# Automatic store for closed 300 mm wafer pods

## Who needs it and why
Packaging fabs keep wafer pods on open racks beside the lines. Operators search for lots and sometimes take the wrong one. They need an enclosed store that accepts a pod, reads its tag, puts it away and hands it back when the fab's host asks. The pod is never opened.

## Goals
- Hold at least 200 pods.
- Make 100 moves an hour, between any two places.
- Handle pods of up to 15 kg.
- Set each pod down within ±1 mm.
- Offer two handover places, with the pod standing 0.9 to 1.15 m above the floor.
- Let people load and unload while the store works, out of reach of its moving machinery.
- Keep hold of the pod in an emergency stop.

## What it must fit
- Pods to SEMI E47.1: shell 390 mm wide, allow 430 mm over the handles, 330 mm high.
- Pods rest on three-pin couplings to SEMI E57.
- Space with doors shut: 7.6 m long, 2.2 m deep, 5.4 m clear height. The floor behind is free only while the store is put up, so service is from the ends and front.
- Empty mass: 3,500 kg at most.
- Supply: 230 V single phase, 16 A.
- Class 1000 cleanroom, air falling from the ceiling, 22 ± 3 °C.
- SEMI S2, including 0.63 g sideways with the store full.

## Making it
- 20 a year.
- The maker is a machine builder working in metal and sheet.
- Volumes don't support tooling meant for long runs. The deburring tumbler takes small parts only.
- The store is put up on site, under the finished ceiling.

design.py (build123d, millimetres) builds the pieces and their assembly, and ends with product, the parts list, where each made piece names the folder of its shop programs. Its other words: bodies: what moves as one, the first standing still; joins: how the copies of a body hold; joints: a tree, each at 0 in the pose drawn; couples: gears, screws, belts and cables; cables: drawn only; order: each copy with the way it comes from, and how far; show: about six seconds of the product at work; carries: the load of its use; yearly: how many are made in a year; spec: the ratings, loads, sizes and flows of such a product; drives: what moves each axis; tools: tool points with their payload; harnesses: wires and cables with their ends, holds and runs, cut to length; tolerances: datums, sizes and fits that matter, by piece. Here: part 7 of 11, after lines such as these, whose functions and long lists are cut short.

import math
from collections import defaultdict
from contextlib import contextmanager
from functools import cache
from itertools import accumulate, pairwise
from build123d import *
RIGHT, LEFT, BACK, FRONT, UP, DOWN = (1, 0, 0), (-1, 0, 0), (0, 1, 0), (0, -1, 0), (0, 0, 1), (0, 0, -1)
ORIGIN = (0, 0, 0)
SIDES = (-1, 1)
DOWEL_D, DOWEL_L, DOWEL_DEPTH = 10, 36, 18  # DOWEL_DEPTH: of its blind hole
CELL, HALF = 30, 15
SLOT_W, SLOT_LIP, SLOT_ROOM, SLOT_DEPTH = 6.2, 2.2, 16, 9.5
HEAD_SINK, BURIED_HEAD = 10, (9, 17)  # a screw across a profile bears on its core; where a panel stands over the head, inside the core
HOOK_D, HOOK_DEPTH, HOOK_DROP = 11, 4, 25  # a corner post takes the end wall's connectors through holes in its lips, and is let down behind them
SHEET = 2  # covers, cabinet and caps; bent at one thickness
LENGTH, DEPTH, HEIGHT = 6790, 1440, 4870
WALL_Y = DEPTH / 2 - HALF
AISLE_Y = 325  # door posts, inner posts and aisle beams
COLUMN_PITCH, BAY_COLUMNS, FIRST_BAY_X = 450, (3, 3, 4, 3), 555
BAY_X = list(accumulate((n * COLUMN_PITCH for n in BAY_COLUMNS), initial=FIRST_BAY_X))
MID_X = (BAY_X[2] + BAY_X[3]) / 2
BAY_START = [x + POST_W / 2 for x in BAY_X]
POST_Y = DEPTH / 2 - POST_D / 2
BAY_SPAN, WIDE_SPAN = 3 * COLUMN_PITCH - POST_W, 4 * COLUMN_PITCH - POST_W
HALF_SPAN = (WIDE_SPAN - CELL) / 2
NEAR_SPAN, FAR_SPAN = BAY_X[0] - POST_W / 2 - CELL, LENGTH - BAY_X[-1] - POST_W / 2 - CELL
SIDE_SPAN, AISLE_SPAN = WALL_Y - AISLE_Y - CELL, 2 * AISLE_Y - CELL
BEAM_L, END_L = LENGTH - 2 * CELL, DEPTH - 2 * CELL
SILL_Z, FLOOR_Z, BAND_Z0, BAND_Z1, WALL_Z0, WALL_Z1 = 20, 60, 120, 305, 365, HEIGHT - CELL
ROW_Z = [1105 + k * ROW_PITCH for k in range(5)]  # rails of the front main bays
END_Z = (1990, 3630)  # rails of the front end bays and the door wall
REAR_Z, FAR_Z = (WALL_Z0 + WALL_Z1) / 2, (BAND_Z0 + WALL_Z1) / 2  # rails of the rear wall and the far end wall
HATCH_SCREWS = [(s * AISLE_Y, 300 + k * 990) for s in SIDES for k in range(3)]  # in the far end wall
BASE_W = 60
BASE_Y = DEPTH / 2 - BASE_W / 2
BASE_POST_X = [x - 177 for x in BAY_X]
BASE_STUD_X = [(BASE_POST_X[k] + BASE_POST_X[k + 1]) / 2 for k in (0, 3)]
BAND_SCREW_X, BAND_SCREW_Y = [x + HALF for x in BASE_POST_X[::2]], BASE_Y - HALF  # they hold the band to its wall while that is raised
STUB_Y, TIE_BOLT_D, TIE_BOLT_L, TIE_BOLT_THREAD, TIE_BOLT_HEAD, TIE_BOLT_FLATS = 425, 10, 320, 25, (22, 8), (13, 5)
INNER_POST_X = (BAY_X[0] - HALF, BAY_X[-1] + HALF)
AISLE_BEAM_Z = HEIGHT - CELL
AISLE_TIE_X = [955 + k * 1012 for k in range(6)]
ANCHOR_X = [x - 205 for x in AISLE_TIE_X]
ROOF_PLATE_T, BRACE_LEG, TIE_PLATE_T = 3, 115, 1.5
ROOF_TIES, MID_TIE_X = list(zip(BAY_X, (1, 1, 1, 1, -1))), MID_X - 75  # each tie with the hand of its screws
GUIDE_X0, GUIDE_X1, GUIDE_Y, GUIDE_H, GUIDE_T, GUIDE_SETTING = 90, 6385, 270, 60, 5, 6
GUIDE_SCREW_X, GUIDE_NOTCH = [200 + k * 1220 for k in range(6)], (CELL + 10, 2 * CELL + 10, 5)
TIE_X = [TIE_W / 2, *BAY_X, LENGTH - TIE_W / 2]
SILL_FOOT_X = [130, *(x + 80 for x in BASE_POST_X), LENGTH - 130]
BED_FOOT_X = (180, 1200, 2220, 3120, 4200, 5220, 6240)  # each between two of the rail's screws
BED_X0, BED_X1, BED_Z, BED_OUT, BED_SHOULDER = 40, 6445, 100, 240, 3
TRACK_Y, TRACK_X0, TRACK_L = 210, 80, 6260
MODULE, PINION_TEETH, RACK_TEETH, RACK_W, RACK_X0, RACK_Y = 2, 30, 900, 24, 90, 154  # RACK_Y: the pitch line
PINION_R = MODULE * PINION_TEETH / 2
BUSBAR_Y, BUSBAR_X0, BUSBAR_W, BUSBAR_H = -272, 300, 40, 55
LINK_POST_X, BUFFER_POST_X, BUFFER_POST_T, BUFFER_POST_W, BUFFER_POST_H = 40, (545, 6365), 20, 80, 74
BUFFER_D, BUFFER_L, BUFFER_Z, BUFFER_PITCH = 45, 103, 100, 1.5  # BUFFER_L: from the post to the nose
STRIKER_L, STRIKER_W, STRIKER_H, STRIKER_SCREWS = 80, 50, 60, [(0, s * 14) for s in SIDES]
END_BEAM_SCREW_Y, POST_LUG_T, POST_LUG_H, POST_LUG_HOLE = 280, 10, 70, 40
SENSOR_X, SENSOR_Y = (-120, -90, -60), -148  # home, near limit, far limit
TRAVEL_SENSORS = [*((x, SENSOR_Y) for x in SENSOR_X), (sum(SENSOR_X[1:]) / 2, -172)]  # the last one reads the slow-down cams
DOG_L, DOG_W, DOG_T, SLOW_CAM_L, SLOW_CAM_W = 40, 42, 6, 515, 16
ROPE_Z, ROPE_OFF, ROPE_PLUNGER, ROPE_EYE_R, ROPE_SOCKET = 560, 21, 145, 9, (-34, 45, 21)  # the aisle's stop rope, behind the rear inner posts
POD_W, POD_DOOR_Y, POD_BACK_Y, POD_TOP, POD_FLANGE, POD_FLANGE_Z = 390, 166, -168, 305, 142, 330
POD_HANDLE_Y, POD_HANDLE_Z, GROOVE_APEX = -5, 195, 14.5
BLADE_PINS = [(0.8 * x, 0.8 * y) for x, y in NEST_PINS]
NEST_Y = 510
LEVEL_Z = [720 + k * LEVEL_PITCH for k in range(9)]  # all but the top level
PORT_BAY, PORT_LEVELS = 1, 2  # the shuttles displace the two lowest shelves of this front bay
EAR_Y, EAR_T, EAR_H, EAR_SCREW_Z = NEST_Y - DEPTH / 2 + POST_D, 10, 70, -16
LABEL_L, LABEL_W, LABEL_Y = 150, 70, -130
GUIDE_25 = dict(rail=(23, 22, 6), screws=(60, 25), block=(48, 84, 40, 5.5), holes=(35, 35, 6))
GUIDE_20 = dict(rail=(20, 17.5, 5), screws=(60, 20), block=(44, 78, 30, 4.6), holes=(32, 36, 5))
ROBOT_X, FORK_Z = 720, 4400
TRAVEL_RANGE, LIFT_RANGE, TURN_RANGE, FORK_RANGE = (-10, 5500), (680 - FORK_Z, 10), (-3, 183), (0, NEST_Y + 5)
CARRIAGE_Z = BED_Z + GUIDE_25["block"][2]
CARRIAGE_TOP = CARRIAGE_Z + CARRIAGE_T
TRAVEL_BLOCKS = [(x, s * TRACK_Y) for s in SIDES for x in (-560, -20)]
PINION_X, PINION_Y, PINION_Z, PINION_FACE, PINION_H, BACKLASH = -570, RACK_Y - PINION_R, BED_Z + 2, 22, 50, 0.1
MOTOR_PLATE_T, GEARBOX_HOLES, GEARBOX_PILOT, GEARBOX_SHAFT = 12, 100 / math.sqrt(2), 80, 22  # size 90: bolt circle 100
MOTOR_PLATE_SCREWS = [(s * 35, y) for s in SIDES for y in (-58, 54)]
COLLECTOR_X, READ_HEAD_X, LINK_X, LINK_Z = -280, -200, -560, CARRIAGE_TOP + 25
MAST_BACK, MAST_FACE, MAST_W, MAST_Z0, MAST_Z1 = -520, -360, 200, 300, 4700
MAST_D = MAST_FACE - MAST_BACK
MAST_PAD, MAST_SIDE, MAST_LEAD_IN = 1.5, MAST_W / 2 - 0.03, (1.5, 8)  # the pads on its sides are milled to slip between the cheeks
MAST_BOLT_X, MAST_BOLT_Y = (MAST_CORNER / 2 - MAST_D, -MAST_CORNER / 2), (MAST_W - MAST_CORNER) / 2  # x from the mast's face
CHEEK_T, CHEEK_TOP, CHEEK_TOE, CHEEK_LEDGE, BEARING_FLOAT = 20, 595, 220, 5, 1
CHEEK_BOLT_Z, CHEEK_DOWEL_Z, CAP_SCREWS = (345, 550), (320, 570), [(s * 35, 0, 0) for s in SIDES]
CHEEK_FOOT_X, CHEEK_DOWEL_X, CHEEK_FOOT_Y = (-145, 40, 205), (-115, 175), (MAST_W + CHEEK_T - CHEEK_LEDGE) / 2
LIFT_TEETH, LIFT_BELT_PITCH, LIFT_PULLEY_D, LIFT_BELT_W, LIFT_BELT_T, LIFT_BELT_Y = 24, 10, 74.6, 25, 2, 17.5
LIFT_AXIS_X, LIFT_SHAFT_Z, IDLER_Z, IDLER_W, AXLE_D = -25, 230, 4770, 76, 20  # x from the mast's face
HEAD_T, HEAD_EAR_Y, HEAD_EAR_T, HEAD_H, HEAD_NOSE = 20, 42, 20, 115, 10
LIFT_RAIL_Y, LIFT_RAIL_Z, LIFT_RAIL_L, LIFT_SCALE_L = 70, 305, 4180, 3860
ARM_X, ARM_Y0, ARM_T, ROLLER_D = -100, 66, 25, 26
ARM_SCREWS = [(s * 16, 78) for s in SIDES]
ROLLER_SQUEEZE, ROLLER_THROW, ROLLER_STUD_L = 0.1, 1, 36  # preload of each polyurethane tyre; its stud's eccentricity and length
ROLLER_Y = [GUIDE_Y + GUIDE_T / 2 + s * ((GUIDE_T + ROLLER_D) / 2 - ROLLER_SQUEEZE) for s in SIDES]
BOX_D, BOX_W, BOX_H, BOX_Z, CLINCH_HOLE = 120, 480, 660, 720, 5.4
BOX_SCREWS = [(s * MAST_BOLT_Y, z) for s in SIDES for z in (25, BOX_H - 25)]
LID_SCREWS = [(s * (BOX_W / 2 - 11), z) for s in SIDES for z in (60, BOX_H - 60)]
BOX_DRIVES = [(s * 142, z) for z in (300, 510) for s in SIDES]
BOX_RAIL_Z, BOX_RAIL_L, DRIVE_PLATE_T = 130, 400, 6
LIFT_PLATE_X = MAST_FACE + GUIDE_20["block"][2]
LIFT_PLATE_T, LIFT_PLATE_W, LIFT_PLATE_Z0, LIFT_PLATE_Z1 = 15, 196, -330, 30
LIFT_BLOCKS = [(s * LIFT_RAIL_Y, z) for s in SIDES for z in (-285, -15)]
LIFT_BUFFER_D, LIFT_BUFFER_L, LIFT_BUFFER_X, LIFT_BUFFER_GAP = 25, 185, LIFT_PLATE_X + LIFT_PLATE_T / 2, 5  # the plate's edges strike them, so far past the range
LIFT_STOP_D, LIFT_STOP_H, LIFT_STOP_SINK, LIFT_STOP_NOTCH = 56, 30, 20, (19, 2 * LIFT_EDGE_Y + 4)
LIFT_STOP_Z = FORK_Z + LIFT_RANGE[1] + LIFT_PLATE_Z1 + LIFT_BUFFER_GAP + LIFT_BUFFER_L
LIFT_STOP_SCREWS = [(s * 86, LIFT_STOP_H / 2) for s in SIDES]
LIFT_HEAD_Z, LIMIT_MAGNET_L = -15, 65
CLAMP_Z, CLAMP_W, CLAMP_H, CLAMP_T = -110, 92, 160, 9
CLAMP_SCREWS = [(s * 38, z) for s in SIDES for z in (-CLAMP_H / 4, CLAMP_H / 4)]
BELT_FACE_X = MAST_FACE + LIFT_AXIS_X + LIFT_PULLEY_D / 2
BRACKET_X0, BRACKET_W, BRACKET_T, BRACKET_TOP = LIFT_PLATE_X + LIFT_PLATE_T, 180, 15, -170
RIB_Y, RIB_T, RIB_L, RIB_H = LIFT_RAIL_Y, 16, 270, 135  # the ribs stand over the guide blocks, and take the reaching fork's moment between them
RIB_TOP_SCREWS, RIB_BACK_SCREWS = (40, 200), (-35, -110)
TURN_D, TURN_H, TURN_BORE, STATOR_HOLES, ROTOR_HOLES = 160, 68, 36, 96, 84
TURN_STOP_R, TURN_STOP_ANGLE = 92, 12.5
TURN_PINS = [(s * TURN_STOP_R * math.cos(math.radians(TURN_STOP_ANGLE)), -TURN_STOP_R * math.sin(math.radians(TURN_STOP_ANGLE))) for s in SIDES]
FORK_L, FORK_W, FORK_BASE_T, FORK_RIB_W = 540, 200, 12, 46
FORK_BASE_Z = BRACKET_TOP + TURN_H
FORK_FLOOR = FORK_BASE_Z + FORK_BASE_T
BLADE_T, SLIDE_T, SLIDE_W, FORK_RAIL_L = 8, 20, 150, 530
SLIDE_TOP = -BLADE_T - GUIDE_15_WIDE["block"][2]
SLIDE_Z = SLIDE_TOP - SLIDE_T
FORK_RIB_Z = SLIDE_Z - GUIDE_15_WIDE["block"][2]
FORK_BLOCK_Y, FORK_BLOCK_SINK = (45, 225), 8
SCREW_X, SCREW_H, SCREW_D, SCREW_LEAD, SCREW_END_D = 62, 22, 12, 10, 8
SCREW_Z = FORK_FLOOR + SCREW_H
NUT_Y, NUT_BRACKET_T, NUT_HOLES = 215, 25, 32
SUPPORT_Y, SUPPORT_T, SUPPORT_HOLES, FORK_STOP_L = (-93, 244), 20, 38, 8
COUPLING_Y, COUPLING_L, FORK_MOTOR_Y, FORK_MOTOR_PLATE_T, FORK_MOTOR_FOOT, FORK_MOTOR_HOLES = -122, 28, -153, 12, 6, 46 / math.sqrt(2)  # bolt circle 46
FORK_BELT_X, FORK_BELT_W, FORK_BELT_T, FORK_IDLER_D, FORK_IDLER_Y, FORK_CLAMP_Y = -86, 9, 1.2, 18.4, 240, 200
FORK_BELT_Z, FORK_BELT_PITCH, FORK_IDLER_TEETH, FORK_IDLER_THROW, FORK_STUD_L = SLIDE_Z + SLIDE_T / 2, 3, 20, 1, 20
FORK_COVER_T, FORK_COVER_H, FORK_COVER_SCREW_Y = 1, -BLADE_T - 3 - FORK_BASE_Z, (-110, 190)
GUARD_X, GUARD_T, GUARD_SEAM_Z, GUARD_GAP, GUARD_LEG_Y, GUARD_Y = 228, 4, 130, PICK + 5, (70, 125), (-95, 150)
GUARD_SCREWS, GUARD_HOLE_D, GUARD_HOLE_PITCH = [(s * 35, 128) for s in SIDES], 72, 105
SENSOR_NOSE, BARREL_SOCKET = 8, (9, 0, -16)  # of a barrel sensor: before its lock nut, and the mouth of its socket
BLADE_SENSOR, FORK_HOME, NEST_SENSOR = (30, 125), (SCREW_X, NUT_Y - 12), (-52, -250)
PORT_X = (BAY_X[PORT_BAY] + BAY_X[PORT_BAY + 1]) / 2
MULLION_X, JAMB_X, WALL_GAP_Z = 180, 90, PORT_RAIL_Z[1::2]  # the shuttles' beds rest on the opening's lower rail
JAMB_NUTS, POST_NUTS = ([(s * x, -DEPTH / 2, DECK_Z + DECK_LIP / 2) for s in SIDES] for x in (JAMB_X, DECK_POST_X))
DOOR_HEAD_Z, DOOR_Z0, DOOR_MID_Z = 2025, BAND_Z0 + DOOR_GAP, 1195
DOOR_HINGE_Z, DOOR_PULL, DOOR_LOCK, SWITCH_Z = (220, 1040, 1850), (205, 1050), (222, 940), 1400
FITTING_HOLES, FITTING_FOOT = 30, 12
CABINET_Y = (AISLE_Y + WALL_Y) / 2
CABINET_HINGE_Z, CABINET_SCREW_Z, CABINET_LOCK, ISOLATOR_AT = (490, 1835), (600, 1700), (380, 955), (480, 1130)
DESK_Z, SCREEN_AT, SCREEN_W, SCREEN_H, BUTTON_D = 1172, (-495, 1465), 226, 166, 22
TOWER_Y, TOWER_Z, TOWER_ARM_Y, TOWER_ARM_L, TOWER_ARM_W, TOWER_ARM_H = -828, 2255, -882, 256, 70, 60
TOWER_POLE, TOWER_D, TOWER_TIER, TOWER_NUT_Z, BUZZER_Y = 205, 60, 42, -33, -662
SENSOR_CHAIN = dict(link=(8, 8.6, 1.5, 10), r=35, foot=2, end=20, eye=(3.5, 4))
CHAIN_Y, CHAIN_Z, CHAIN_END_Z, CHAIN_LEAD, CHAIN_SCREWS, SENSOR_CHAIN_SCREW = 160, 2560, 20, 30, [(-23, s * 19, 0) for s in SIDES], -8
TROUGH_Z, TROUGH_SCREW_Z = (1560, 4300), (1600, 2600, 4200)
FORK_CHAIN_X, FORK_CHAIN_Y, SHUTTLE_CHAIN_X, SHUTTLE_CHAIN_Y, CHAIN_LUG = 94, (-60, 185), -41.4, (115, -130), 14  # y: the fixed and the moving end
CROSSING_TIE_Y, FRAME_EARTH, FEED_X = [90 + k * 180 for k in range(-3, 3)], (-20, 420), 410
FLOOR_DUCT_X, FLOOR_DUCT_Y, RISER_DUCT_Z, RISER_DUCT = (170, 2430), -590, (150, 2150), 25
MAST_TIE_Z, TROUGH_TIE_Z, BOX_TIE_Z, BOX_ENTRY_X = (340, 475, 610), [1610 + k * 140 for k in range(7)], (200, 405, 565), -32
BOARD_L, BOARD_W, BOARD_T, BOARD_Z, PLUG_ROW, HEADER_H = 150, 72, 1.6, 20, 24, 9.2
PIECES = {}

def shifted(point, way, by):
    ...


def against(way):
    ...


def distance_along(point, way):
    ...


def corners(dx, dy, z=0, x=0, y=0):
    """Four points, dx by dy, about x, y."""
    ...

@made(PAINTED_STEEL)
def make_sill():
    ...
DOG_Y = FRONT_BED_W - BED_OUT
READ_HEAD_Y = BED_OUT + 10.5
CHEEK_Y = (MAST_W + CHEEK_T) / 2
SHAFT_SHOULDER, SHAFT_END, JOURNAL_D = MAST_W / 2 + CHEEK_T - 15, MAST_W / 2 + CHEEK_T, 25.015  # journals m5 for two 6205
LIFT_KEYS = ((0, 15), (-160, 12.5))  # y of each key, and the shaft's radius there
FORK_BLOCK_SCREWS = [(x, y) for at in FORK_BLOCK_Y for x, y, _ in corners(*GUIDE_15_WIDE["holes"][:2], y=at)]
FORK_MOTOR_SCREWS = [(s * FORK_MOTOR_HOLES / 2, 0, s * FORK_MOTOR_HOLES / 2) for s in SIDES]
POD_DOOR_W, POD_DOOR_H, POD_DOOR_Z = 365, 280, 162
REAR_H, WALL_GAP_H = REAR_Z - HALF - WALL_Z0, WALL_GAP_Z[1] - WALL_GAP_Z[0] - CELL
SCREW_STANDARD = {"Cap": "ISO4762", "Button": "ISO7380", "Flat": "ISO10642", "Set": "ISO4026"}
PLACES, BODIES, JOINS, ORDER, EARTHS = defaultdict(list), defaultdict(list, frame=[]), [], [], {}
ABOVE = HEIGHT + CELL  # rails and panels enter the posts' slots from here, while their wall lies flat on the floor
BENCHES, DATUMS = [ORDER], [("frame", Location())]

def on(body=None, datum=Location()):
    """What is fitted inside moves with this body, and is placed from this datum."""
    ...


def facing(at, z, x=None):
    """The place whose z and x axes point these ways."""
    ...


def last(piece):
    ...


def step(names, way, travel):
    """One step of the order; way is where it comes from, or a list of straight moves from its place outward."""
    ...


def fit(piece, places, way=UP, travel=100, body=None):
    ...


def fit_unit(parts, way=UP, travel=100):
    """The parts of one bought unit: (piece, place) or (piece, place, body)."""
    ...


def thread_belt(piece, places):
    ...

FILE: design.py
def screws(kind, d, length, points, out=UP, body=None, room=8):
    """Screws whose heads bear at the points and look toward out; their tips start room away from the work."""
    piece = f"{kind} screw M{d}x{length}"
    PIECES[piece] = {"bought": f"{SCREW_STANDARD[kind]} M{d}x{length}", "finish": "stainless steel"}
    return fit(piece, [facing(p, out) for p in points], out, length + room, body)


def join(how, firsts, second):
    JOINS.extend([first, second, how] for first in firsts)


@contextmanager
def aside(name, way=UP, travel=100):
    """What is fitted inside is built on a bench, and then goes in as one."""
    BENCHES.append([])
    yield
    steps = BENCHES.pop()
    BENCHES[-1].append({"group": name, "steps": steps})
    step([f"@{name}"], way, travel)


def fit_guide(kind, start, along, out, blocks, body, hand=1):
    """A rail from start with its blocks, which go with the body; hand: the side of the grease nipples."""
    fit_unit([(f"{kind} rail", facing(start, out, along)), *((f"{kind} block", facing(p, out, shifted(ORIGIN, along, hand)), body) for p in blocks)], out)


def fit_rail(piece, length, place, units, travel=150):
    """A top-hat rail, and what snaps on it: (piece, place along the rail); a board goes in a carrier."""
    with on(datum=place):
        rail, = fit(piece, [ORIGIN], UP, travel)
        for unit, x in units:
            is_board = unit.endswith("board")
            join("snap", fit("Board carrier" if is_board else unit, [(x, 0, 0)], UP, travel), rail)
            if is_board:
                join("snap", fit(unit, [(x, 0, BOARD_Z)], UP, travel), last("Board carrier"))


def fit_sensor_chain(piece, place):
    with on(datum=place):
        fit(piece, [ORIGIN])
        screws("Button", 3, 8, [(SENSOR_CHAIN_SCREW, 0, SENSOR_CHAIN["foot"])])


def build_track():
    with aside("floor frame"):
        front_sill, = fit("Sill", [(0, -BASE_Y, SILL_Z)])
        ties = fit("Floor tie", [(x, 0, SILL_Z) for x in BAY_X])
        ties += fit("End tie", [(TIE_X[0], 0, SILL_Z), Location((TIE_X[-1], 0, SILL_Z), 180)])
        for bar in (front_sill, *fit("Sill", [(0, BASE_Y, SILL_Z)], BACK), *fit("Front bed", [(BED_X0, -TRACK_Y, FLOOR_Z)]), *fit("Rear bed", [(BED_X0, TRACK_Y, FLOOR_Z)])):
            join("weld", ties if bar.startswith("Sill") else ties[:-1], bar)  # MIG fillets
        join("weld", fit("Link post", [(LINK_POST_X, 0, FLOOR_Z)]), "End tie-1")
        dogs = [facing((ROBOT_X + x + end, DOG_Y, BED_Z - DOG_T / 2), (0, 0, -s), (-s, 0, 0)) for x, end, s in zip(SENSOR_X[1:], TRAVEL_RANGE, SIDES)]
        join("weld", fit("Limit dog", dogs), "Front bed-1")
        for post_x, x, k, tie in zip(BUFFER_POST_X, INNER_POST_X, SIDES, ("Floor tie-1", last("Floor tie"))):
            join("weld", fit("Buffer post", [(post_x, 0, FLOOR_Z)]), tie)
            join("weld", fit("Post lug", [(x - k * (HALF + POST_LUG_T / 2), s * AISLE_Y, FLOOR_Z) for s in SIDES]), tie)
        fit("Sill foot", [Location((x, s * BASE_Y, 0), 90 + 90 * s) for s in SIDES for x in SILL_FOOT_X], DOWN)
        fit("Bed foot", [(x, s * TRACK_Y, 0) for s in SIDES for x in BED_FOOT_X], DOWN)
    for s in SIDES:
        blocks = [(ROBOT_X + x, y, BED_Z) for x, y in TRAVEL_BLOCKS if y * s > 0]
        fit_guide("Travel", (TRACK_X0, s * TRACK_Y, BED_Z), RIGHT, UP, blocks, "carriage")
    fit("Rack", [(RACK_X0, RACK_Y, BED_Z)])
    join("glue", fit("Travel scale", [(ROBOT_X + READ_HEAD_X - 60, BED_OUT, BED_Z - 10)], BACK, 30), "Rear bed-1")
    fit_unit([("Conductor rail", (BUSBAR_X0, BUSBAR_Y, FLOOR_Z)), ("Collector", (ROBOT_X + COLLECTOR_X, BUSBAR_Y, FLOOR_Z), "carriage")])
    for x, way in ((BUFFER_POST_X[0] + BUFFER_POST_T, RIGHT), (BUFFER_POST_X[1], LEFT)):
        fit("Buffer", [facing((x, 0, BUFFER_Z), way)], way, 50)
    fit("Data link", [(LINK_POST_X + BUFFER_POST_T / 2, 0, CARRIAGE_TOP)])
    fit("Floor duct", [(0, FLOOR_DUCT_Y, FLOOR_Z)])
    screws("Cap", 6, 10, [(x, FLOOR_DUCT_Y, FLOOR_Z + 2) for x in BAY_X[:2]], room=45)
    EARTHS["frame"], = screws("Cap", 6, 10, [(BAY_X[0] + FRAME_EARTH[0], FRAME_EARTH[1], FLOOR_Z)])


CHEEKS = ("Front cheek-1", "Rear cheek-1")


def fit_dowels(pair, points, out):
    dowels = fit("Cheek dowel", [facing(p, out) for p in points], out, DOWEL_L + 8)
    for copy in pair:
        join("press", dowels, copy)


def build_carriage():
    shaft = (MAST_FACE + LIFT_AXIS_X, 0, LIFT_SHAFT_Z)
    outer = MAST_W / 2 + CHEEK_T
    with aside("carriage", travel=300):
        with on("lift shaft", Pos(shaft)):
            fit("Lift shaft", [ORIGIN])
            join("press", fit("Shaft key", [(0, LIFT_KEYS[0][0], LIFT_KEYS[0][1] - 4)]), "Lift shaft-1")
            fit("Lift pulley", [ORIGIN], BACK, 200)
            screws("Set", 6, 16, [(0, 0, LIFT_KEYS[0][1] + 3 + 16)])
        for s, piece in zip(SIDES, ("Front cheek", "Rear cheek")):
            fit(piece, [(MAST_FACE, s * CHEEK_Y, CARRIAGE_TOP)], (0, s, 0), 150)
            seat = facing(shifted(shaft, BACK, s * SHAFT_SHOULDER), (0, s, 0))
            inner, outer_ring = fit_unit([("Lift bearing inner", seat, "lift shaft"), ("Lift bearing outer", seat)], (0, s, 0), 120)
            join("press", [inner], "Lift shaft-1")
            join("press", [outer_ring], last(piece))  # a push fit: the gearbox's flange holds the front one, the rear one floats
        fit("Bearing cap", [shifted(shaft, BACK, outer)], BACK)
        screws("Cap", 6, 20, [(shaft[0] + x, outer + 8, shaft[2]) for x, _, _ in CAP_SCREWS], BACK)
        fit("Carriage", [(0, 0, CARRIAGE_Z)], DOWN)
        for s, cheek_copy in zip(SIDES, CHEEKS):
            fit_dowels((cheek_copy, "Carriage-1"), [(MAST_FACE + x, s * CHEEK_FOOT_Y, CARRIAGE_Z) for x in CHEEK_DOWEL_X], DOWN)
        screws("Cap", 12, 50, [(MAST_FACE + x, s * CHEEK_FOOT_Y, CARRIAGE_Z) for x in CHEEK_FOOT_X for s in SIDES], DOWN)
        fit("Striker", [(0, 0, CARRIAGE_Z)], DOWN)
        screws("Cap", 8, 30, [(x, y, CARRIAGE_TOP - 9) for x, y in STRIKER_SCREWS])
        fit("Lift buffer", [(LIFT_BUFFER_X, 0, CARRIAGE_TOP)])
        fit("Travel read head", [(READ_HEAD_X, READ_HEAD_Y, CARRIAGE_Z)], DOWN)
        screws("Cap", 4, 30, [(READ_HEAD_X + s * 15, READ_HEAD_Y, CARRIAGE_TOP) for s in SIDES])
    screws("Cap", 6, 20, [p for x, y in TRAVEL_BLOCKS for p in corners(*GUIDE_25["holes"][:2], CARRIAGE_TOP - 7, x, y)])
    screws("Cap", 5, 30, [(COLLECTOR_X + s * 25, BUSBAR_Y, CARRIAGE_TOP) for s in SIDES])
    fit("Travel sensor", [(x, y, CARRIAGE_TOP - 58) for x, y in TRAVEL_SENSORS])
    fit("Data link", [Location((LINK_X, 0, CARRIAGE_TOP), 180)])
    mesh = 90 + math.degrees((ROBOT_X + PINION_X - RACK_X0) % (math.pi * MODULE) / PINION_R)
    flange_z = CARRIAGE_TOP + MOTOR_PLATE_T
    with on(datum=Pos(PINION_X, PINION_Y)):
        with aside("travel drive", travel=500):
            fit("Travel motor plate", [(0, 0, CARRIAGE_TOP)])
            fit_unit([("Travel motor case", (0, 0, flange_z)), ("Travel motor shaft", Location((0, 0, flange_z), mesh), "pinion")])
            screws("Cap", 6, 20, corners(GEARBOX_HOLES, GEARBOX_HOLES, flange_z + 10))
            with on("pinion", Location((0, 0, PINION_Z), mesh)):
                fit("Pinion", [ORIGIN], DOWN)
                screws("Set", 5, 8, [(GEARBOX_SHAFT / 2 + 2.5 + 8, 0, 37)], RIGHT)
        screws("Cap", 6, 25, [(x, y, flange_z) for x, y in MOTOR_PLATE_SCREWS])


def build_mast():
    """From the mast's face."""
    outer, head_top = MAST_W / 2 + CHEEK_T, MAST_Z1 + HEAD_T
    with aside("mast", travel=400):
        fit("Mast", [(0, 0, MAST_Z0)])
        for s in SIDES:
            blocks = [(0, y, FORK_Z + z) for y, z in LIFT_BLOCKS if y * s > 0]
            fit_guide("Lift", (0, s * LIFT_RAIL_Y, LIFT_RAIL_Z), UP, RIGHT, blocks, "lift", -s)
        fit("Lift stop", [(0, 0, LIFT_STOP_Z)], RIGHT)
        screws("Cap", 8, 55, [(LIFT_STOP_D - LIFT_STOP_SINK, y, LIFT_STOP_Z + z) for y, z in LIFT_STOP_SCREWS], RIGHT)
        fit("Lift buffer", [facing((LIFT_BUFFER_X - MAST_FACE, 0, LIFT_STOP_Z), DOWN)], DOWN, 30)
        join("glue", fit("Lift scale", [(-15, -MAST_SIDE, CHEEK_TOP + 5)], FRONT), "Mast-1")
        join("glue", fit("Limit magnet", [(-5, -MAST_SIDE, FORK_Z + LIFT_HEAD_Z + end + s * LIMIT_MAGNET_L / 2) for end, s in zip(LIFT_RANGE, SIDES)], FRONT), "Mast-1")
        fit("Mast head", [(0, 0, MAST_Z1)])
        screws("Cap", 8, 30, [(x, s * MAST_BOLT_Y, head_top - 9) for x in MAST_BOLT_X for s in SIDES])
        with on(datum=Pos(LIFT_AXIS_X, 0, IDLER_Z)):
            with aside("lift idler"):
                fit("Lift idler", [ORIGIN], body="lift idler")
                for s in SIDES:
                    seat = facing((0, s * (IDLER_W / 2 - 14), 0), (0, s, 0))
                    inner, outer_ring = fit_unit([("Idler bearing inner", seat), ("Idler bearing outer", seat, "lift idler")], (0, s, 0))
                    join("press", [inner], "Idler axle-1")  # a push fit between the spacers
                    join("press", [outer_ring], "Lift idler-1")
            fit("Idler spacer", [facing((0, s * IDLER_W / 2, 0), (0, s, 0)) for s in SIDES])
            fit("Idler axle", [ORIGIN], FRONT, 200)
            screws("Cap", 8, 55, [(0, s * (HEAD_EAR_Y + HEAD_EAR_T / 2), MAST_Z1 + HEAD_H - IDLER_Z) for s in SIDES])
        fit("Roller arm", [(ARM_X, 0, head_top)])
        screws("Cap", 8, 35, [(ARM_X + x, y, head_top + ARM_T - 9) for x, y in ARM_SCREWS])
        for k, y in enumerate(ROLLER_Y, 1):
            fit_unit([("Roller stud", (ARM_X, y, head_top + ARM_T)), ("Top roller", Location((ARM_X, y, head_top + ARM_T + 8.1), 270 - 180 * k), f"top roller {k}")])
        fit("Roller nut", [facing((ARM_X + ROLLER_THROW, y, head_top), DOWN, RIGHT) for y in ROLLER_Y], DOWN, 30)
        fit("Chain trough", [(-MAST_D, 0, 0)], LEFT)
        screws("Button", 5, 10, [(-MAST_D - SHEET, MAST_BOLT_Y, z) for z in TROUGH_SCREW_Z], LEFT)
        with on(datum=facing((-MAST_D, CHAIN_Y, CHAIN_Z), RIGHT, UP)):
            fit("Lift chain", [ORIGIN])
            screws("Button", 5, 10, [shifted(p, DOWN, SHEET) for p in CHAIN_SCREWS], DOWN)
    for s, cheek_copy in zip(SIDES, CHEEKS):
        fit_dowels((cheek_copy, "Mast-1"), [(x, s * outer, z) for x in MAST_BOLT_X for z in CHEEK_DOWEL_Z], (0, s, 0))
        screws("Cap", 8, 35, [(x, s * outer, z) for x in MAST_BOLT_X for z in CHEEK_BOLT_Z], (0, s, 0))
    with on(datum=Pos(LIFT_AXIS_X, 0, LIFT_SHAFT_Z)):
        join("press", fit("Shaft key", [(0, LIFT_KEYS[1][0], LIFT_KEYS[1][1] - 4)], travel=30, body="lift shaft"), "Lift shaft-1")
        fit_unit([("Lift motor case", (0, -outer, 0)), ("Lift motor hub", (0, -outer, 0), "lift shaft")], FRONT)
        screws("Cap", 6, 25, [(u, -outer - 10, v) for u, v, _ in corners(GEARBOX_HOLES, GEARBOX_HOLES)], FRONT)
    thread_belt("Lift belt", [(LIFT_AXIS_X, s * LIFT_BELT_Y, LIFT_SHAFT_Z) for s in SIDES])
    with on(datum=Pos(-MAST_D, 0, BOX_Z)):
        with aside("drive box", LEFT):
            box, = fit("Drive box", [ORIGIN])
            for s in SIDES:
                round_the_lip = [(10, 0, 0), (0, -s * 40, 0), (-60, 0, 0)]
                join("press", fit("Clinch nut", [facing((SHEET - BOX_D, y, z), RIGHT) for y, z in LID_SCREWS if y * s > 0], round_the_lip), box)
        fit("Drive plate", [(-SHEET, 0, 0)], LEFT, 150)
        face = -SHEET - DRIVE_PLATE_T
        EARTHS["robot"], *_ = screws("Button", 6, 20, [(face, y, z) for y, z in BOX_SCREWS], LEFT)
        fit_rail("Box rail", BOX_RAIL_L, facing((face, 0, BOX_RAIL_Z), LEFT, FRONT), (("Robot board", -92), ("Power block", 70), ("Stop relay", 116), ("Control supply", 160)))
        fit("Servo drive", [facing((face, y, z), LEFT, (0, -y, 0)) for y, z in BOX_DRIVES], LEFT, 150)
        join("snap", fit("Box floor entry", [(BOX_ENTRY_X, 0, 0)], DOWN, 30) + fit("Box top entry", [facing((BOX_ENTRY_X, 0, BOX_H), DOWN, RIGHT)]), "Drive box-1")


def build_lift():
    """From the turn axis at the blade's top."""
    rib_top, edge_x = BRACKET_TOP - BRACKET_T, LIFT_PLATE_X + LIFT_PLATE_T / 2
    with aside("lift bracket", RIGHT, 200):
        fit("Lift plate", [(LIFT_PLATE_X, 0, 0)])
        fit("Bracket rib", [(BRACKET_X0, s * RIB_Y, rib_top) for s in SIDES], RIGHT)
        screws("Cap", 8, 20, [(LIFT_PLATE_X + 9, s * RIB_Y, rib_top + z) for s in SIDES for z in RIB_BACK_SCREWS], LEFT)
        fit("Lift bracket", [(0, 0, BRACKET_TOP)], RIGHT)
        screws("Cap", 6, 20, [(BRACKET_X0 + x, s * RIB_Y, BRACKET_TOP - 7) for x in RIB_TOP_SCREWS for s in SIDES])
        fit("Turn stop", [(-TURN_STOP_R, 0, BRACKET_TOP)])
        fit_unit([("Turn motor stator", (0, 0, BRACKET_TOP)), ("Turn motor rotor", (0, 0, BRACKET_TOP), "head")])
        screws("Cap", 6, 25, corners(STATOR_HOLES, STATOR_HOLES, rib_top), DOWN)
    screws("Cap", 5, 14, [(BRACKET_X0 - 6, u, v) for y, z in LIFT_BLOCKS for u, v, _ in corners(*GUIDE_20["holes"][:2], 0, y, z)], RIGHT)
    fit("Belt spacer", [(BELT_FACE_X + LIFT_BELT_T, 0, CLAMP_Z)], [(0, 0, -330), (700, 0, 0)])
    fit("Belt clamp", [(BELT_FACE_X, 0, CLAMP_Z)], DOWN, 330)
    screws("Cap", 6, 35, [(BRACKET_X0 - 7, y, CLAMP_Z + z) for y, z in CLAMP_SCREWS], RIGHT)
    fit("Lift read head", [(edge_x, -LIFT_PLATE_W / 2, LIFT_HEAD_Z)], FRONT)
    screws("Cap", 4, 25, [(edge_x, -LIFT_PLATE_W / 2 - 18, LIFT_HEAD_Z + s * 8) for s in SIDES], FRONT)
    with on(datum=facing((LIFT_PLATE_X, CHAIN_Y, CHAIN_END_Z), LEFT, UP)):
        fit("Lift chain end", [ORIGIN], LEFT)
        screws("Cap", 5, 25, [shifted(p, DOWN, LIFT_PLATE_T) for p in CHAIN_SCREWS], DOWN)


def fit_nest(group, plate, t, pins, sensor):
    """A plate t thick with its three coupling pins and its seating sensor."""
    with aside(group):
        fit(plate, [ORIGIN])
        fit("Coupling pin", [(x, y, 0) for x, y in pins])
        fit("Barrel sensor", [Location((*sensor, SENSOR_NOSE - t), 0 if plate == "Fork blade" else -90)], DOWN)
        if plate == "Fork blade":
            fit_sensor_chain("Blade chain end", facing((FORK_CHAIN_X, FORK_CHAIN_Y[1], -t), DOWN, BACK))


def build_fork():
    """From the turn axis at the blade's top."""
    def on_screw(y):
        return SCREW_X, y, SCREW_Z

    with aside("fork base"):
        fit("Fork base", [(0, 0, FORK_BASE_Z)])
        join("press", fit("Stop pin", [(x, y, FORK_BASE_Z - 10) for x, y in TURN_PINS], DOWN), "Fork base-1")
        fit_guide("Fork", (0, -FORK_RAIL_L / 2, FORK_RIB_Z), BACK, UP, [(0, y, FORK_RIB_Z) for y in FORK_BLOCK_Y], "middle slide")
        fit("Nest sensor", [(*NEST_SENSOR, FORK_FLOOR)])
    screws("Cap", 6, 16, corners(ROTOR_HOLES, ROTOR_HOLES, FORK_FLOOR - 7))
    with aside("fork screw"):
        fit_unit([("Fork screw", on_screw(0), "fork screw"), ("Fork nut", on_screw(NUT_Y), "middle slide")])
        fit("Nut bracket", [on_screw(NUT_Y)], FRONT, 400, "middle slide")
        screws("Cap", 4, 16, [(SCREW_X + s * NUT_HOLES / 2, NUT_Y + 8, SCREW_Z) for s in SIDES], BACK, "middle slide")
        for y, way in zip(SUPPORT_Y, (FRONT, BACK)):
            join("press", fit("Fork stop", [facing(shifted(on_screw(y), way, -SUPPORT_T / 2 - FORK_STOP_L - 0.5), way)], way, body="fork screw"), "Fork screw-1")
            fit_unit([("Support housing", on_screw(y)), ("Support sleeve", on_screw(y), "fork screw")], way)
            join("press", [last("Support sleeve")], "Fork screw-1")  # the unit's sleeve is pushed on and locked
        join("clamp", fit("Fork coupling", [on_screw(COUPLING_Y)], FRONT, body="fork screw"), "Fork screw-1")
    screws("Cap", 5, 30, [(SCREW_X + s * SUPPORT_HOLES / 2, y, SCREW_Z) for s in SIDES for y in SUPPORT_Y])
    with on(datum=Pos(on_screw(FORK_MOTOR_Y))):
        fit("Fork motor bracket", [ORIGIN], FRONT, 160)
        screws("Cap", 4, 16, [(s * 20, FORK_MOTOR_PLATE_T + 8, FORK_MOTOR_FOOT - SCREW_H) for s in SIDES])
        fit_unit([("Fork motor case", ORIGIN), ("Fork motor shaft", ORIGIN, "fork screw")], FRONT, 160)
        join("clamp", ["Fork coupling-1"], "Fork motor shaft-1")
        screws("Cap", 4, 12, [shifted(p, FRONT, 5) for p in FORK_MOTOR_SCREWS], FRONT)
    fit_sensor_chain("Sensor chain", facing((FORK_CHAIN_X, FORK_CHAIN_Y[0], FORK_FLOOR), UP, BACK))
    with on("middle slide"):
        fit("Middle slide", [(0, 0, SLIDE_Z)])
        screws("Cap", 4, 16, [(x, y, SLIDE_TOP - FORK_BLOCK_SINK) for x, y in FORK_BLOCK_SCREWS])
        screws("Cap", 4, 20, [(SCREW_X + x, NUT_Y - NUT_BRACKET_T / 2, SLIDE_TOP - 5) for x in (-18, 6)])
        fit_guide("Fork", (0, -FORK_RAIL_L / 2, SLIDE_TOP), BACK, UP, [(0, y, SLIDE_TOP) for y in FORK_BLOCK_Y], "blade")
        for k, s in enumerate(SIDES, 1):
            stud, wheel = (facing((x, s * FORK_IDLER_Y, FORK_BELT_Z), LEFT, UP) for x in (-SLIDE_W / 2, FORK_BELT_X))
            fit_unit([("Fork idler stud", stud), ("Fork idler", wheel, f"fork idler {k}")], LEFT, 40)
        screws("Button", 4, 30, [(-SLIDE_W / 2 - FORK_STUD_L, s * FORK_IDLER_Y, FORK_BELT_Z + FORK_IDLER_THROW) for s in SIDES], LEFT)
        thread_belt("Fork belt", [(FORK_BELT_X, -FORK_IDLER_Y, FORK_BELT_Z)])
    fit("Base belt clamp", [(FORK_BELT_X, -FORK_CLAMP_Y, FORK_FLOOR)], LEFT, 40)
    screws("Cap", 4, 16, [(FORK_BELT_X, s * 9 - FORK_CLAMP_Y, FORK_BASE_Z + 5) for s in SIDES], DOWN)
    with on("blade"):
        fit_nest("blade", "Fork blade", BLADE_T, BLADE_PINS, BLADE_SENSOR)
        fit("Blade belt clamp", [facing((FORK_BELT_X, FORK_CLAMP_Y, -BLADE_T), DOWN, RIGHT)], LEFT, 40)
        screws("Flat", 4, 12, [(x, y, 0) for x, y in FORK_BLOCK_SCREWS])
        screws("Flat", 4, 16, [(FORK_BELT_X, FORK_CLAMP_Y + s * 9, 0) for s in SIDES])
    fit("Fork side cover", [(0, 0, FORK_BASE_Z)], RIGHT)
    fit("Fork cover", [(0, 0, FORK_BASE_Z)], travel=150)
    for s in SIDES:
        screws("Button", 4, 8, [(s * (FORK_W / 2 + FORK_COVER_T), y, FORK_BASE_Z + FORK_BASE_T / 2) for y in FORK_COVER_SCREW_Y], (s, 0, 0))


def set_pod(way):
    """A pod is set down on its three coupling pins."""
    handles = [("Pod handle", facing((s * POD_W / 2, POD_HANDLE_Y, POD_HANDLE_Z), (s, 0, 0), UP)) for s in SIDES]
    fit_unit([("Pod shell", ORIGIN), ("Pod door", (0, POD_DOOR_Y, POD_DOOR_Z)), ("Pod flange", (0, 0, POD_TOP)), *handles], way)


def fit_pod_guard():
    with aside("pod guard", BACK, 400):
        join("weld", fit("Guard cradle", [ORIGIN]), *fit("Guard roof", [ORIGIN]))  # TIG butt seams
    screws("Button", 6, 16, [(x, y, FORK_BASE_Z - GUARD_T) for x, y in GUARD_SCREWS], DOWN)
    fit("Fork home sensor", [Location((*FORK_HOME, FORK_BASE_Z + SENSOR_NOSE), 180)], DOWN)


def build_robot():
    with on("carriage", Pos(ROBOT_X, 0, 0)):
        build_carriage()
        with on(datum=Pos(MAST_FACE, 0, 0)):
            build_mast()
        with on("lift", Pos(0, 0, FORK_Z)):
            build_lift()
            with on("head"):
                build_fork()
            with on("pod 1"):
                set_pod(UP)
            with on("head"):
                fit_pod_guard()
        fit("Drive box lid", [(MAST_BACK - BOX_D, 0, BOX_Z)], LEFT)
        screws("Button", 4, 8, [(MAST_BACK - BOX_D - SHEET, y, BOX_Z + z) for y, z in LID_SCREWS], LEFT)


def connectors(start, way, length, ends=(0, 1)):
    """Button screws in a profile's core; their heads grip the lips of the slot that its end butts on."""
    for end in ends:
        out = way if end else against(way)
        screws("Button", 6, 16, [shifted(shifted(start, way, end * length), out, SLOT_LIP)], out)


def slot_nuts(into, points, out, along=UP, end=ABOVE, piece="Slot nut"):
    """Nuts for the profile named by into, under points of the face that looks toward out. They are slid in, the farthest first, from the slot's end, which lies so far along."""
    for at in sorted(points, key=lambda p: distance_along(p, along)):
        join("clamp", fit(piece, [facing(at, out, along)], along, end - distance_along(at, along) + CELL), into)  # its clip holds it until its screw clamps it


def member(piece, start, way, length, slid=UP, travel=None, core=ORIGIN, ends=(0, 1), nuts=()):
    """A rail or upright with its connectors and the nuts in its front face, slid along the slots; a rail is drawn along x."""
    with aside(f"{piece.lower()} {len(PLACES[piece]) + 1}", slid, travel or ABOVE - start[2]):
        fit(piece, [start if way == UP else facing(start, UP, way)])
        slot_nuts(last(piece), nuts, FRONT, way, distance_along(start, way) + length)
        connectors(shifted(start, core, 1), way, length, ends)


def pane(piece, foot, way, top=ABOVE, sill=None):
    """A panel goes down the slots of the posts; foot is the middle of its opening's lower edge. A tall one rests on its sill, and is free to grow upward."""
    panel = fit(piece, [facing(foot, (way[1], -way[0], 0), way)], UP, top - foot[2])
    if sill:
        join("rests", panel, sill)


def glaze(start, way, span, rail, rails_z, panels, top=ABOVE, sill=None):
    """Fills a bay from its lower corner upward, panels and rails in turn; sill is the piece under a bay of tall panels."""
    x, y, z = start
    for panel, rail_z in zip(panels, (*rails_z, None)):
        pane(panel, shifted((x, y, z), way, span / 2), way, top, sill)
        if rail_z:
            member(rail, (x, y, rail_z), way, span, travel=top - rail_z)
            z, sill = rail_z + HALF, sill and last(rail)


def build_end_frame(x, posts):
    fit("End beam", [(x, -END_L / 2, FLOOR_Z + CELL)])
    connectors((x, -END_L / 2, FLOOR_Z + HALF), BACK, END_L)
    for s, post in zip(SIDES, posts):
        with on(datum=Location((x, 0, 0), 90 + 90 * s)):
            member(post, (0, -AISLE_Y, BAND_Z0), UP, 0, FRONT, SIDE_SPAN + 80, ends=(0,))


def build_door_wall():
    build_end_frame(HALF, ("Hinge post", "Latch post"))
    for s in SIDES:
        with on(datum=Location((HALF, 0, 0), 90 + 90 * s)):
            member("Base stub", (0, -STUB_Y, BAND_Z0), UP, 0, FRONT, SIDE_SPAN, ends=(0,))
            pane("Stub panel", (0, -(AISLE_Y + STUB_Y) / 2, BAND_Z0), BACK)
        pane("Base window", (HALF, s * (STUB_Y + WALL_Y) / 2, BAND_Z0), BACK)
        member("Low side rail", (HALF, s * (AISLE_Y + HALF), BAND_Z1 + CELL), (0, s, 0), SIDE_SPAN, core=(0, 0, -HALF))
    slot_nuts("Latch post-1", [(HALF, AISLE_Y + HALF, z) for z in CABINET_SCREW_Z], BACK)
    slot_nuts("Latch post-1", [(CELL, AISLE_Y, z) for z in (DOOR_LOCK[1], SWITCH_Z)], RIGHT, piece="Double slot nut")
    glaze((HALF, HALF - WALL_Y, WALL_Z0), BACK, SIDE_SPAN, "Side rail", (DESK_Z, END_Z[0]), ("Grey panel", "Operator panel"))
    member("Side rail", (HALF, AISLE_Y + HALF, END_Z[0]), BACK, SIDE_SPAN)
    member("Aisle rail", (HALF, -AISLE_SPAN / 2, DOOR_HEAD_Z), BACK, AISLE_SPAN)
    for y, panel, sill in ((HALF - WALL_Y, "Tower panel", "Side rail-2"), (AISLE_Y + HALF, "Side panel", "Side rail-3")):
        glaze((HALF, y, END_Z[0] + HALF), BACK, SIDE_SPAN, "Side rail", END_Z[1:], (panel, "Top side panel"), sill=sill)
    glaze((HALF, -AISLE_SPAN / 2, DOOR_HEAD_Z + HALF), BACK, AISLE_SPAN, "Aisle rail", END_Z[1:], ("Overdoor panel", "Top aisle panel"), sill=last("Aisle rail"))


def build_far_wall():
    x = LENGTH - HALF
    build_end_frame(x, ("End post", "End post"))
    for n, s in enumerate(SIDES, 1):
        glaze((x, s * CABINET_Y - SIDE_SPAN / 2, BAND_Z0), BACK, SIDE_SPAN, "Side rail", [FAR_Z], ["Far side panel"] * 2, sill=last("End beam"))
        slot_nuts(f"End post-{n}", [(LENGTH, y, z) for y, z in HATCH_SCREWS if y * s > 0], RIGHT)
    member("Aisle rail", (x, -AISLE_SPAN / 2, FAR_Z), BACK, AISLE_SPAN)
    pane("Far aisle panel", (x, 0, FAR_Z + HALF), BACK, sill=last("Aisle rail"))

def build_long_frame(s):
    """The base band, posts and end bays of the long wall on the side s."""
    side, studs = ("Front", BASE_STUD_X) if s < 0 else ("Rear", [])
    near, bay, behind_port = ("Near base panel", ["Base panel"] * 2, "Port base panel") if s < 0 else ("Rear base panel", ["Vent panel"], "Vent panel")
    uprights = sorted([(x, BASE_W) for x in BASE_POST_X] + [(x, CELL) for x in (HALF, *studs, LENGTH - HALF)])
    fit("Base beam", [(CELL, s * BASE_Y, FLOOR_Z + CELL)])
    fit("Base post", [(x, s * BASE_Y, BAND_Z0) for x in BASE_POST_X])
    screws("Cap", 6, 70, [(x, s * BASE_Y + HALF, FLOOR_Z + HEAD_SINK) for x in BAND_SCREW_X], DOWN, room=HALF)
    if studs:
        fit("Base stud", [(x, s * BASE_Y, BAND_Z0) for x in studs])
    for piece, (a, wa), (b, wb) in zip([near, *bay, behind_port, "Wide base panel", *bay, "Far base panel"], uprights, uprights[1:]):
        pane(piece, ((a + wa / 2 + b - wb / 2) / 2, s * WALL_Y, BAND_Z0), RIGHT, WALL_Z0)
    with aside(f"{side.lower()} wall beam"):
        fit(f"{side} wall beam", [(CELL, s * POST_Y, BAND_Z1 + CELL)])
        connectors((CELL, s * WALL_Y, BAND_Z1 + HALF), RIGHT, BEAM_L)
        if s > 0:
            member("Rear middle post", (MID_X, WALL_Y, WALL_Z0), UP, 0, RIGHT, LENGTH - MID_X + CELL, ends=(0,))
    screws("Cap", 6, 70, [(x, s * BAND_SCREW_Y, WALL_Z0 - HEAD_SINK) for x in BAND_SCREW_X], room=HALF)
    fit("Tower post" if s < 0 else "Cabinet post", [(HALF, s * WALL_Y, FLOOR_Z)], UP, WALL_Z0)
    fit("Corner post", [Location((LENGTH - HALF, s * WALL_Y, FLOOR_Z), 90 + 90 * s)], UP, WALL_Z0)
    fit(f"{side} shelf post", [Location((x, s * POST_Y, WALL_Z0), 90 + 90 * s) for x in BAY_X])
    screws("Cap", 6, 70, [(x + k * HALF, s * (POST_Y - CELL), BAND_Z1 + HEAD_SINK) for x in BAY_X for k in SIDES], DOWN, room=HALF)
    for x, span, kind in ((CELL, NEAR_SPAN, "near"), (BAY_START[-1], FAR_SPAN, "far")):
        panel = f"{kind} panel"
        rails_z, panels = (END_Z, (*[panel.capitalize()] * 2, f"Top {panel}")) if s < 0 else ([REAR_Z], [f"Rear {panel}"] * 2)
        glaze((x, s * WALL_Y, WALL_Z0), RIGHT, span, f"{kind.capitalize()} rail", rails_z, panels, sill=f"{side} wall beam-1")


def build_front_wall():
    build_long_frame(-1)
    slot_nuts("Tower post-1", [(0, -WALL_Y, TOWER_Z + TOWER_NUT_Z)], LEFT, piece="Double slot nut")
    for k, nut in enumerate(POST_NUTS, PORT_BAY + 1):
        slot_nuts(f"Front shelf post-{k}", [shifted(nut, RIGHT, PORT_X)], FRONT)
    for k in (0, 3):
        glaze((BAY_START[k], -WALL_Y, WALL_Z0), RIGHT, BAY_SPAN, "Bay rail", ROW_Z, ("Low bay panel", *["Bay panel"] * 4, "Top bay panel"))
    glaze((BAY_START[2], -WALL_Y, WALL_Z0), RIGHT, WIDE_SPAN, "Wide rail", ROW_Z, ("Low wide panel", *["Wide panel"] * 4, "Top wide panel"))
    pane("Apron panel", (PORT_X, -WALL_Y, WALL_Z0), RIGHT)
    sill, head = ((BAY_START[PORT_BAY], -WALL_Y, z) for z in WALL_GAP_Z)
    with aside("wall opening", UP, ABOVE - WALL_GAP_Z[0]):
        fit("Opening rail", [sill])
        pane("Pier panel", (PORT_X, -WALL_Y, WALL_GAP_Z[0] + HALF), RIGHT, WALL_GAP_Z[1])
        for s, nut in zip(SIDES, JAMB_NUTS):
            member("Jamb", (PORT_X + s * JAMB_X, -WALL_Y, WALL_GAP_Z[0] + HALF), UP, WALL_GAP_H, (s, 0, 0), BAY_SPAN / 2, nuts=[shifted(nut, RIGHT, PORT_X)])
        fit("Opening rail", [head], RIGHT, BAY_SPAN)
        for start in (sill, head):
            connectors(start, RIGHT, BAY_SPAN)
    glaze(shifted(head, UP, HALF), RIGHT, BAY_SPAN, "Bay rail", ROW_Z[1:], ("Header panel", *["Bay panel"] * 3, "Top bay panel"))


def build_rear_wall():
    build_long_frame(1)
    slot_nuts("Cabinet post-1", [(HALF, WALL_Y - HALF, z) for z in CABINET_SCREW_Z], FRONT)
    slot_nuts("Cabinet post-1", [(0, WALL_Y, z) for z in CABINET_HINGE_Z], LEFT)
    for k in (0, 1, 3):
        glaze((BAY_START[k], WALL_Y, WALL_Z0), RIGHT, BAY_SPAN, "Bay rail", [REAR_Z], ["Rear panel"] * 2, sill="Rear wall beam-1")
    for x in (BAY_START[2], MID_X + HALF):
        glaze((x, WALL_Y, WALL_Z0), RIGHT, HALF_SPAN, "Half rail", [REAR_Z], ["Half rear panel"] * 2, sill="Rear wall beam-1")


def raise_walls():
    """Each wall is put together flat on the floor and tilted up whole, which takes no more headroom than the stocker itself. The long walls hook onto the end walls."""
    for x, out, name, build in ((HALF, LEFT, "door wall", build_door_wall), (LENGTH - HALF, RIGHT, "far wall", build_far_wall)):
        with aside(name, out):
            build()
        screws("Cap", 5, 50, [(x, s * END_BEAM_SCREW_Y, BAND_Z0 - BURIED_HEAD[1]) for s in SIDES], room=CELL)
    for s, name, build in ((-1, "front wall", build_front_wall), (1, "rear wall", build_rear_wall)):
        with aside(name, [(0, 0, HOOK_DROP), (0, s * 200, 0)]):
            build()
        fit("Tie bolt", [(x, s * BASE_Y, WALL_Z0) for x in BASE_POST_X + BASE_STUD_X * (s < 0)], [(0, 0, TIE_BOLT_L + 10), (0, -s * 300, 0), (0, 0, HEIGHT)])


def fit_stop_rope():
    """Along the whole aisle, before the lowest rear shelves."""
    near, far = ((x, AISLE_Y + HALF, ROPE_Z) for x in INNER_POST_X)
    slot_nuts("Inner post-2", [near], BACK, piece="Double slot nut")
    fit("Rope switch", [facing(near, BACK, UP)], [(0, 20, 0), (1000, 0, 0), (0, -AISLE_Y - 50, 0), (0, 0, HEIGHT)])
    screws("Cap", 6, 20, [shifted(shifted(near, BACK, FITTING_FOOT), UP, s * FITTING_HOLES / 2) for s in SIDES], BACK)
    slot_nuts("Inner post-4", [far], BACK)
    fit("Rope eye", [facing(far, BACK, UP)], BACK, 20)


def build_shelves():
    for level, z in enumerate(LEVEL_Z):
        for s in SIDES:
            bays = [k for k in range(len(BAY_COLUMNS)) if (s, k) != (-1, PORT_BAY) or level >= PORT_LEVELS]
            for piece, columns in (("Shelf", 3), ("Wide shelf", 4)):
                fit(piece, [Location(((BAY_X[k] + BAY_X[k + 1]) / 2, s * NEST_Y, z), 90 + 90 * s) for k in bays if BAY_COLUMNS[k] == columns])
            screws("Cap", 6, 20, [(x, s * (NEST_Y - EAR_Y - EAR_T), z + EAR_SCREW_Z) for k in bays for x in (BAY_X[k] + HALF, BAY_X[k + 1] - HALF)], (0, -s, 0), room=CELL)
    rear_top = [f"Shelf-{len(PLACES['Shelf']) - back}" for back in (2, 1)] + [last("Wide shelf"), last("Shelf")]
    for x, columns, shelf_copy in zip(BAY_X, BAY_COLUMNS, rear_top):
        join("glue", fit("Teach target", [(x + k * COLUMN_PITCH, NEST_Y - LABEL_Y, LEVEL_Z[-1]) for k in range(1, columns)]), shelf_copy)


def build_roof():
    rail_z, sunk_z, guide_z = HEIGHT - HALF, HEIGHT - HEAD_SINK, AISLE_BEAM_Z - CELL
    for x, k in zip(INNER_POST_X, SIDES):
        fit("Inner post", [Location((x, s * AISLE_Y, FLOOR_Z), 90 + 90 * k) for s in SIDES])
        screws("Button", 6, 30, [(x + k * (HALF - HEAD_SINK), s * AISLE_Y, FLOOR_Z + POST_LUG_HOLE) for s in SIDES], (k, 0, 0), room=HALF)
    fit_stop_rope()
    for s, beam, rail in zip(SIDES, ("Front aisle beam", "Rear aisle beam"), ("Top rail", "Rear top rail")):
        inward, outward = (0, -s, 0), (0, s, 0)
        with aside(beam.lower(), UP, 200):
            fit(beam, [(CELL, s * AISLE_Y, AISLE_BEAM_Z)])
            for x in ANCHOR_X:
                join("clamp", fit("Stay lug", [facing((x, s * AISLE_Y - HALF, rail_z), FRONT, RIGHT)], RIGHT, LENGTH - x), last(beam))
            if s > 0:
                slot_nuts(last(beam), [(x, AISLE_Y, guide_z) for x in GUIDE_SCREW_X], DOWN, RIGHT, LENGTH)
                fit("Top guide", [(GUIDE_X0, GUIDE_Y, guide_z)], DOWN)
                screws("Button", 6, 14, [(x, AISLE_Y, guide_z - GUIDE_T) for x in GUIDE_SCREW_X], DOWN)
            connectors((CELL, s * AISLE_Y, AISLE_BEAM_Z - HALF), RIGHT, BEAM_L)
            fit("Roof tie", [facing((x, s * (WALL_Y - HALF), rail_z), (0, 0, -s * k), (k, 0, 0)) for x, k in ROOF_TIES])
            fit("Side rail", [facing((MID_TIE_X, s * (AISLE_Y + HALF), rail_z), UP, outward)])
            screws("Button", 6, 35, [(x, s * (AISLE_Y - HALF + HEAD_SINK), rail_z) for x in (MID_TIE_X, *(x + k * HALF for x, k in ROOF_TIES))], inward, room=HALF)
        screws("Cap", 6, 70, [(x, s * AISLE_Y, sunk_z) for x in INNER_POST_X], room=HALF)
        member(rail, (CELL, s * WALL_Y, rail_z), RIGHT, BEAM_L, travel=100)
        for piece, ties in (("Roof gusset", ROOF_TIES[1:-1]), ("End gusset", ROOF_TIES[::4])):
            fit(piece, [facing((x, s * WALL_Y, HEIGHT + ROOF_PLATE_T / 2), (0, 0, -s * k), (k, 0, 0)) for x, k in ties])
        screws("Button", 6, 50, [(x + j * k * HALF, s * (POST_Y - j * CELL), HEIGHT + ROOF_PLATE_T) for x, k in ROOF_TIES for j in SIDES])
        screws("Button", 6, 35, [(MID_TIE_X, s * (DEPTH / 2 - HEAD_SINK), rail_z)], outward, room=HALF)
    fit("End top rail", [(x, -END_L / 2, rail_z) for x in (HALF, LENGTH - HALF)])
    screws("Button", 6, 35, [(MID_X, WALL_Y, sunk_z)] + [(x, s * AISLE_Y, sunk_z) for x in (HALF, LENGTH - HALF) for s in SIDES], room=HALF)
    fit("Aisle tie", [(x, -AISLE_SPAN / 2, rail_z) for x in AISLE_TIE_X])
    for s in SIDES:
        fit("Tie plate", [Location((x, s * AISLE_Y, HEIGHT), 90 + 90 * s) for x in AISLE_TIE_X])
        screws("Button", 6, 50, [(x, s * (AISLE_Y + HALF + TIE_PLATE_T), rail_z) for x in AISLE_TIE_X], (0, s, 0))
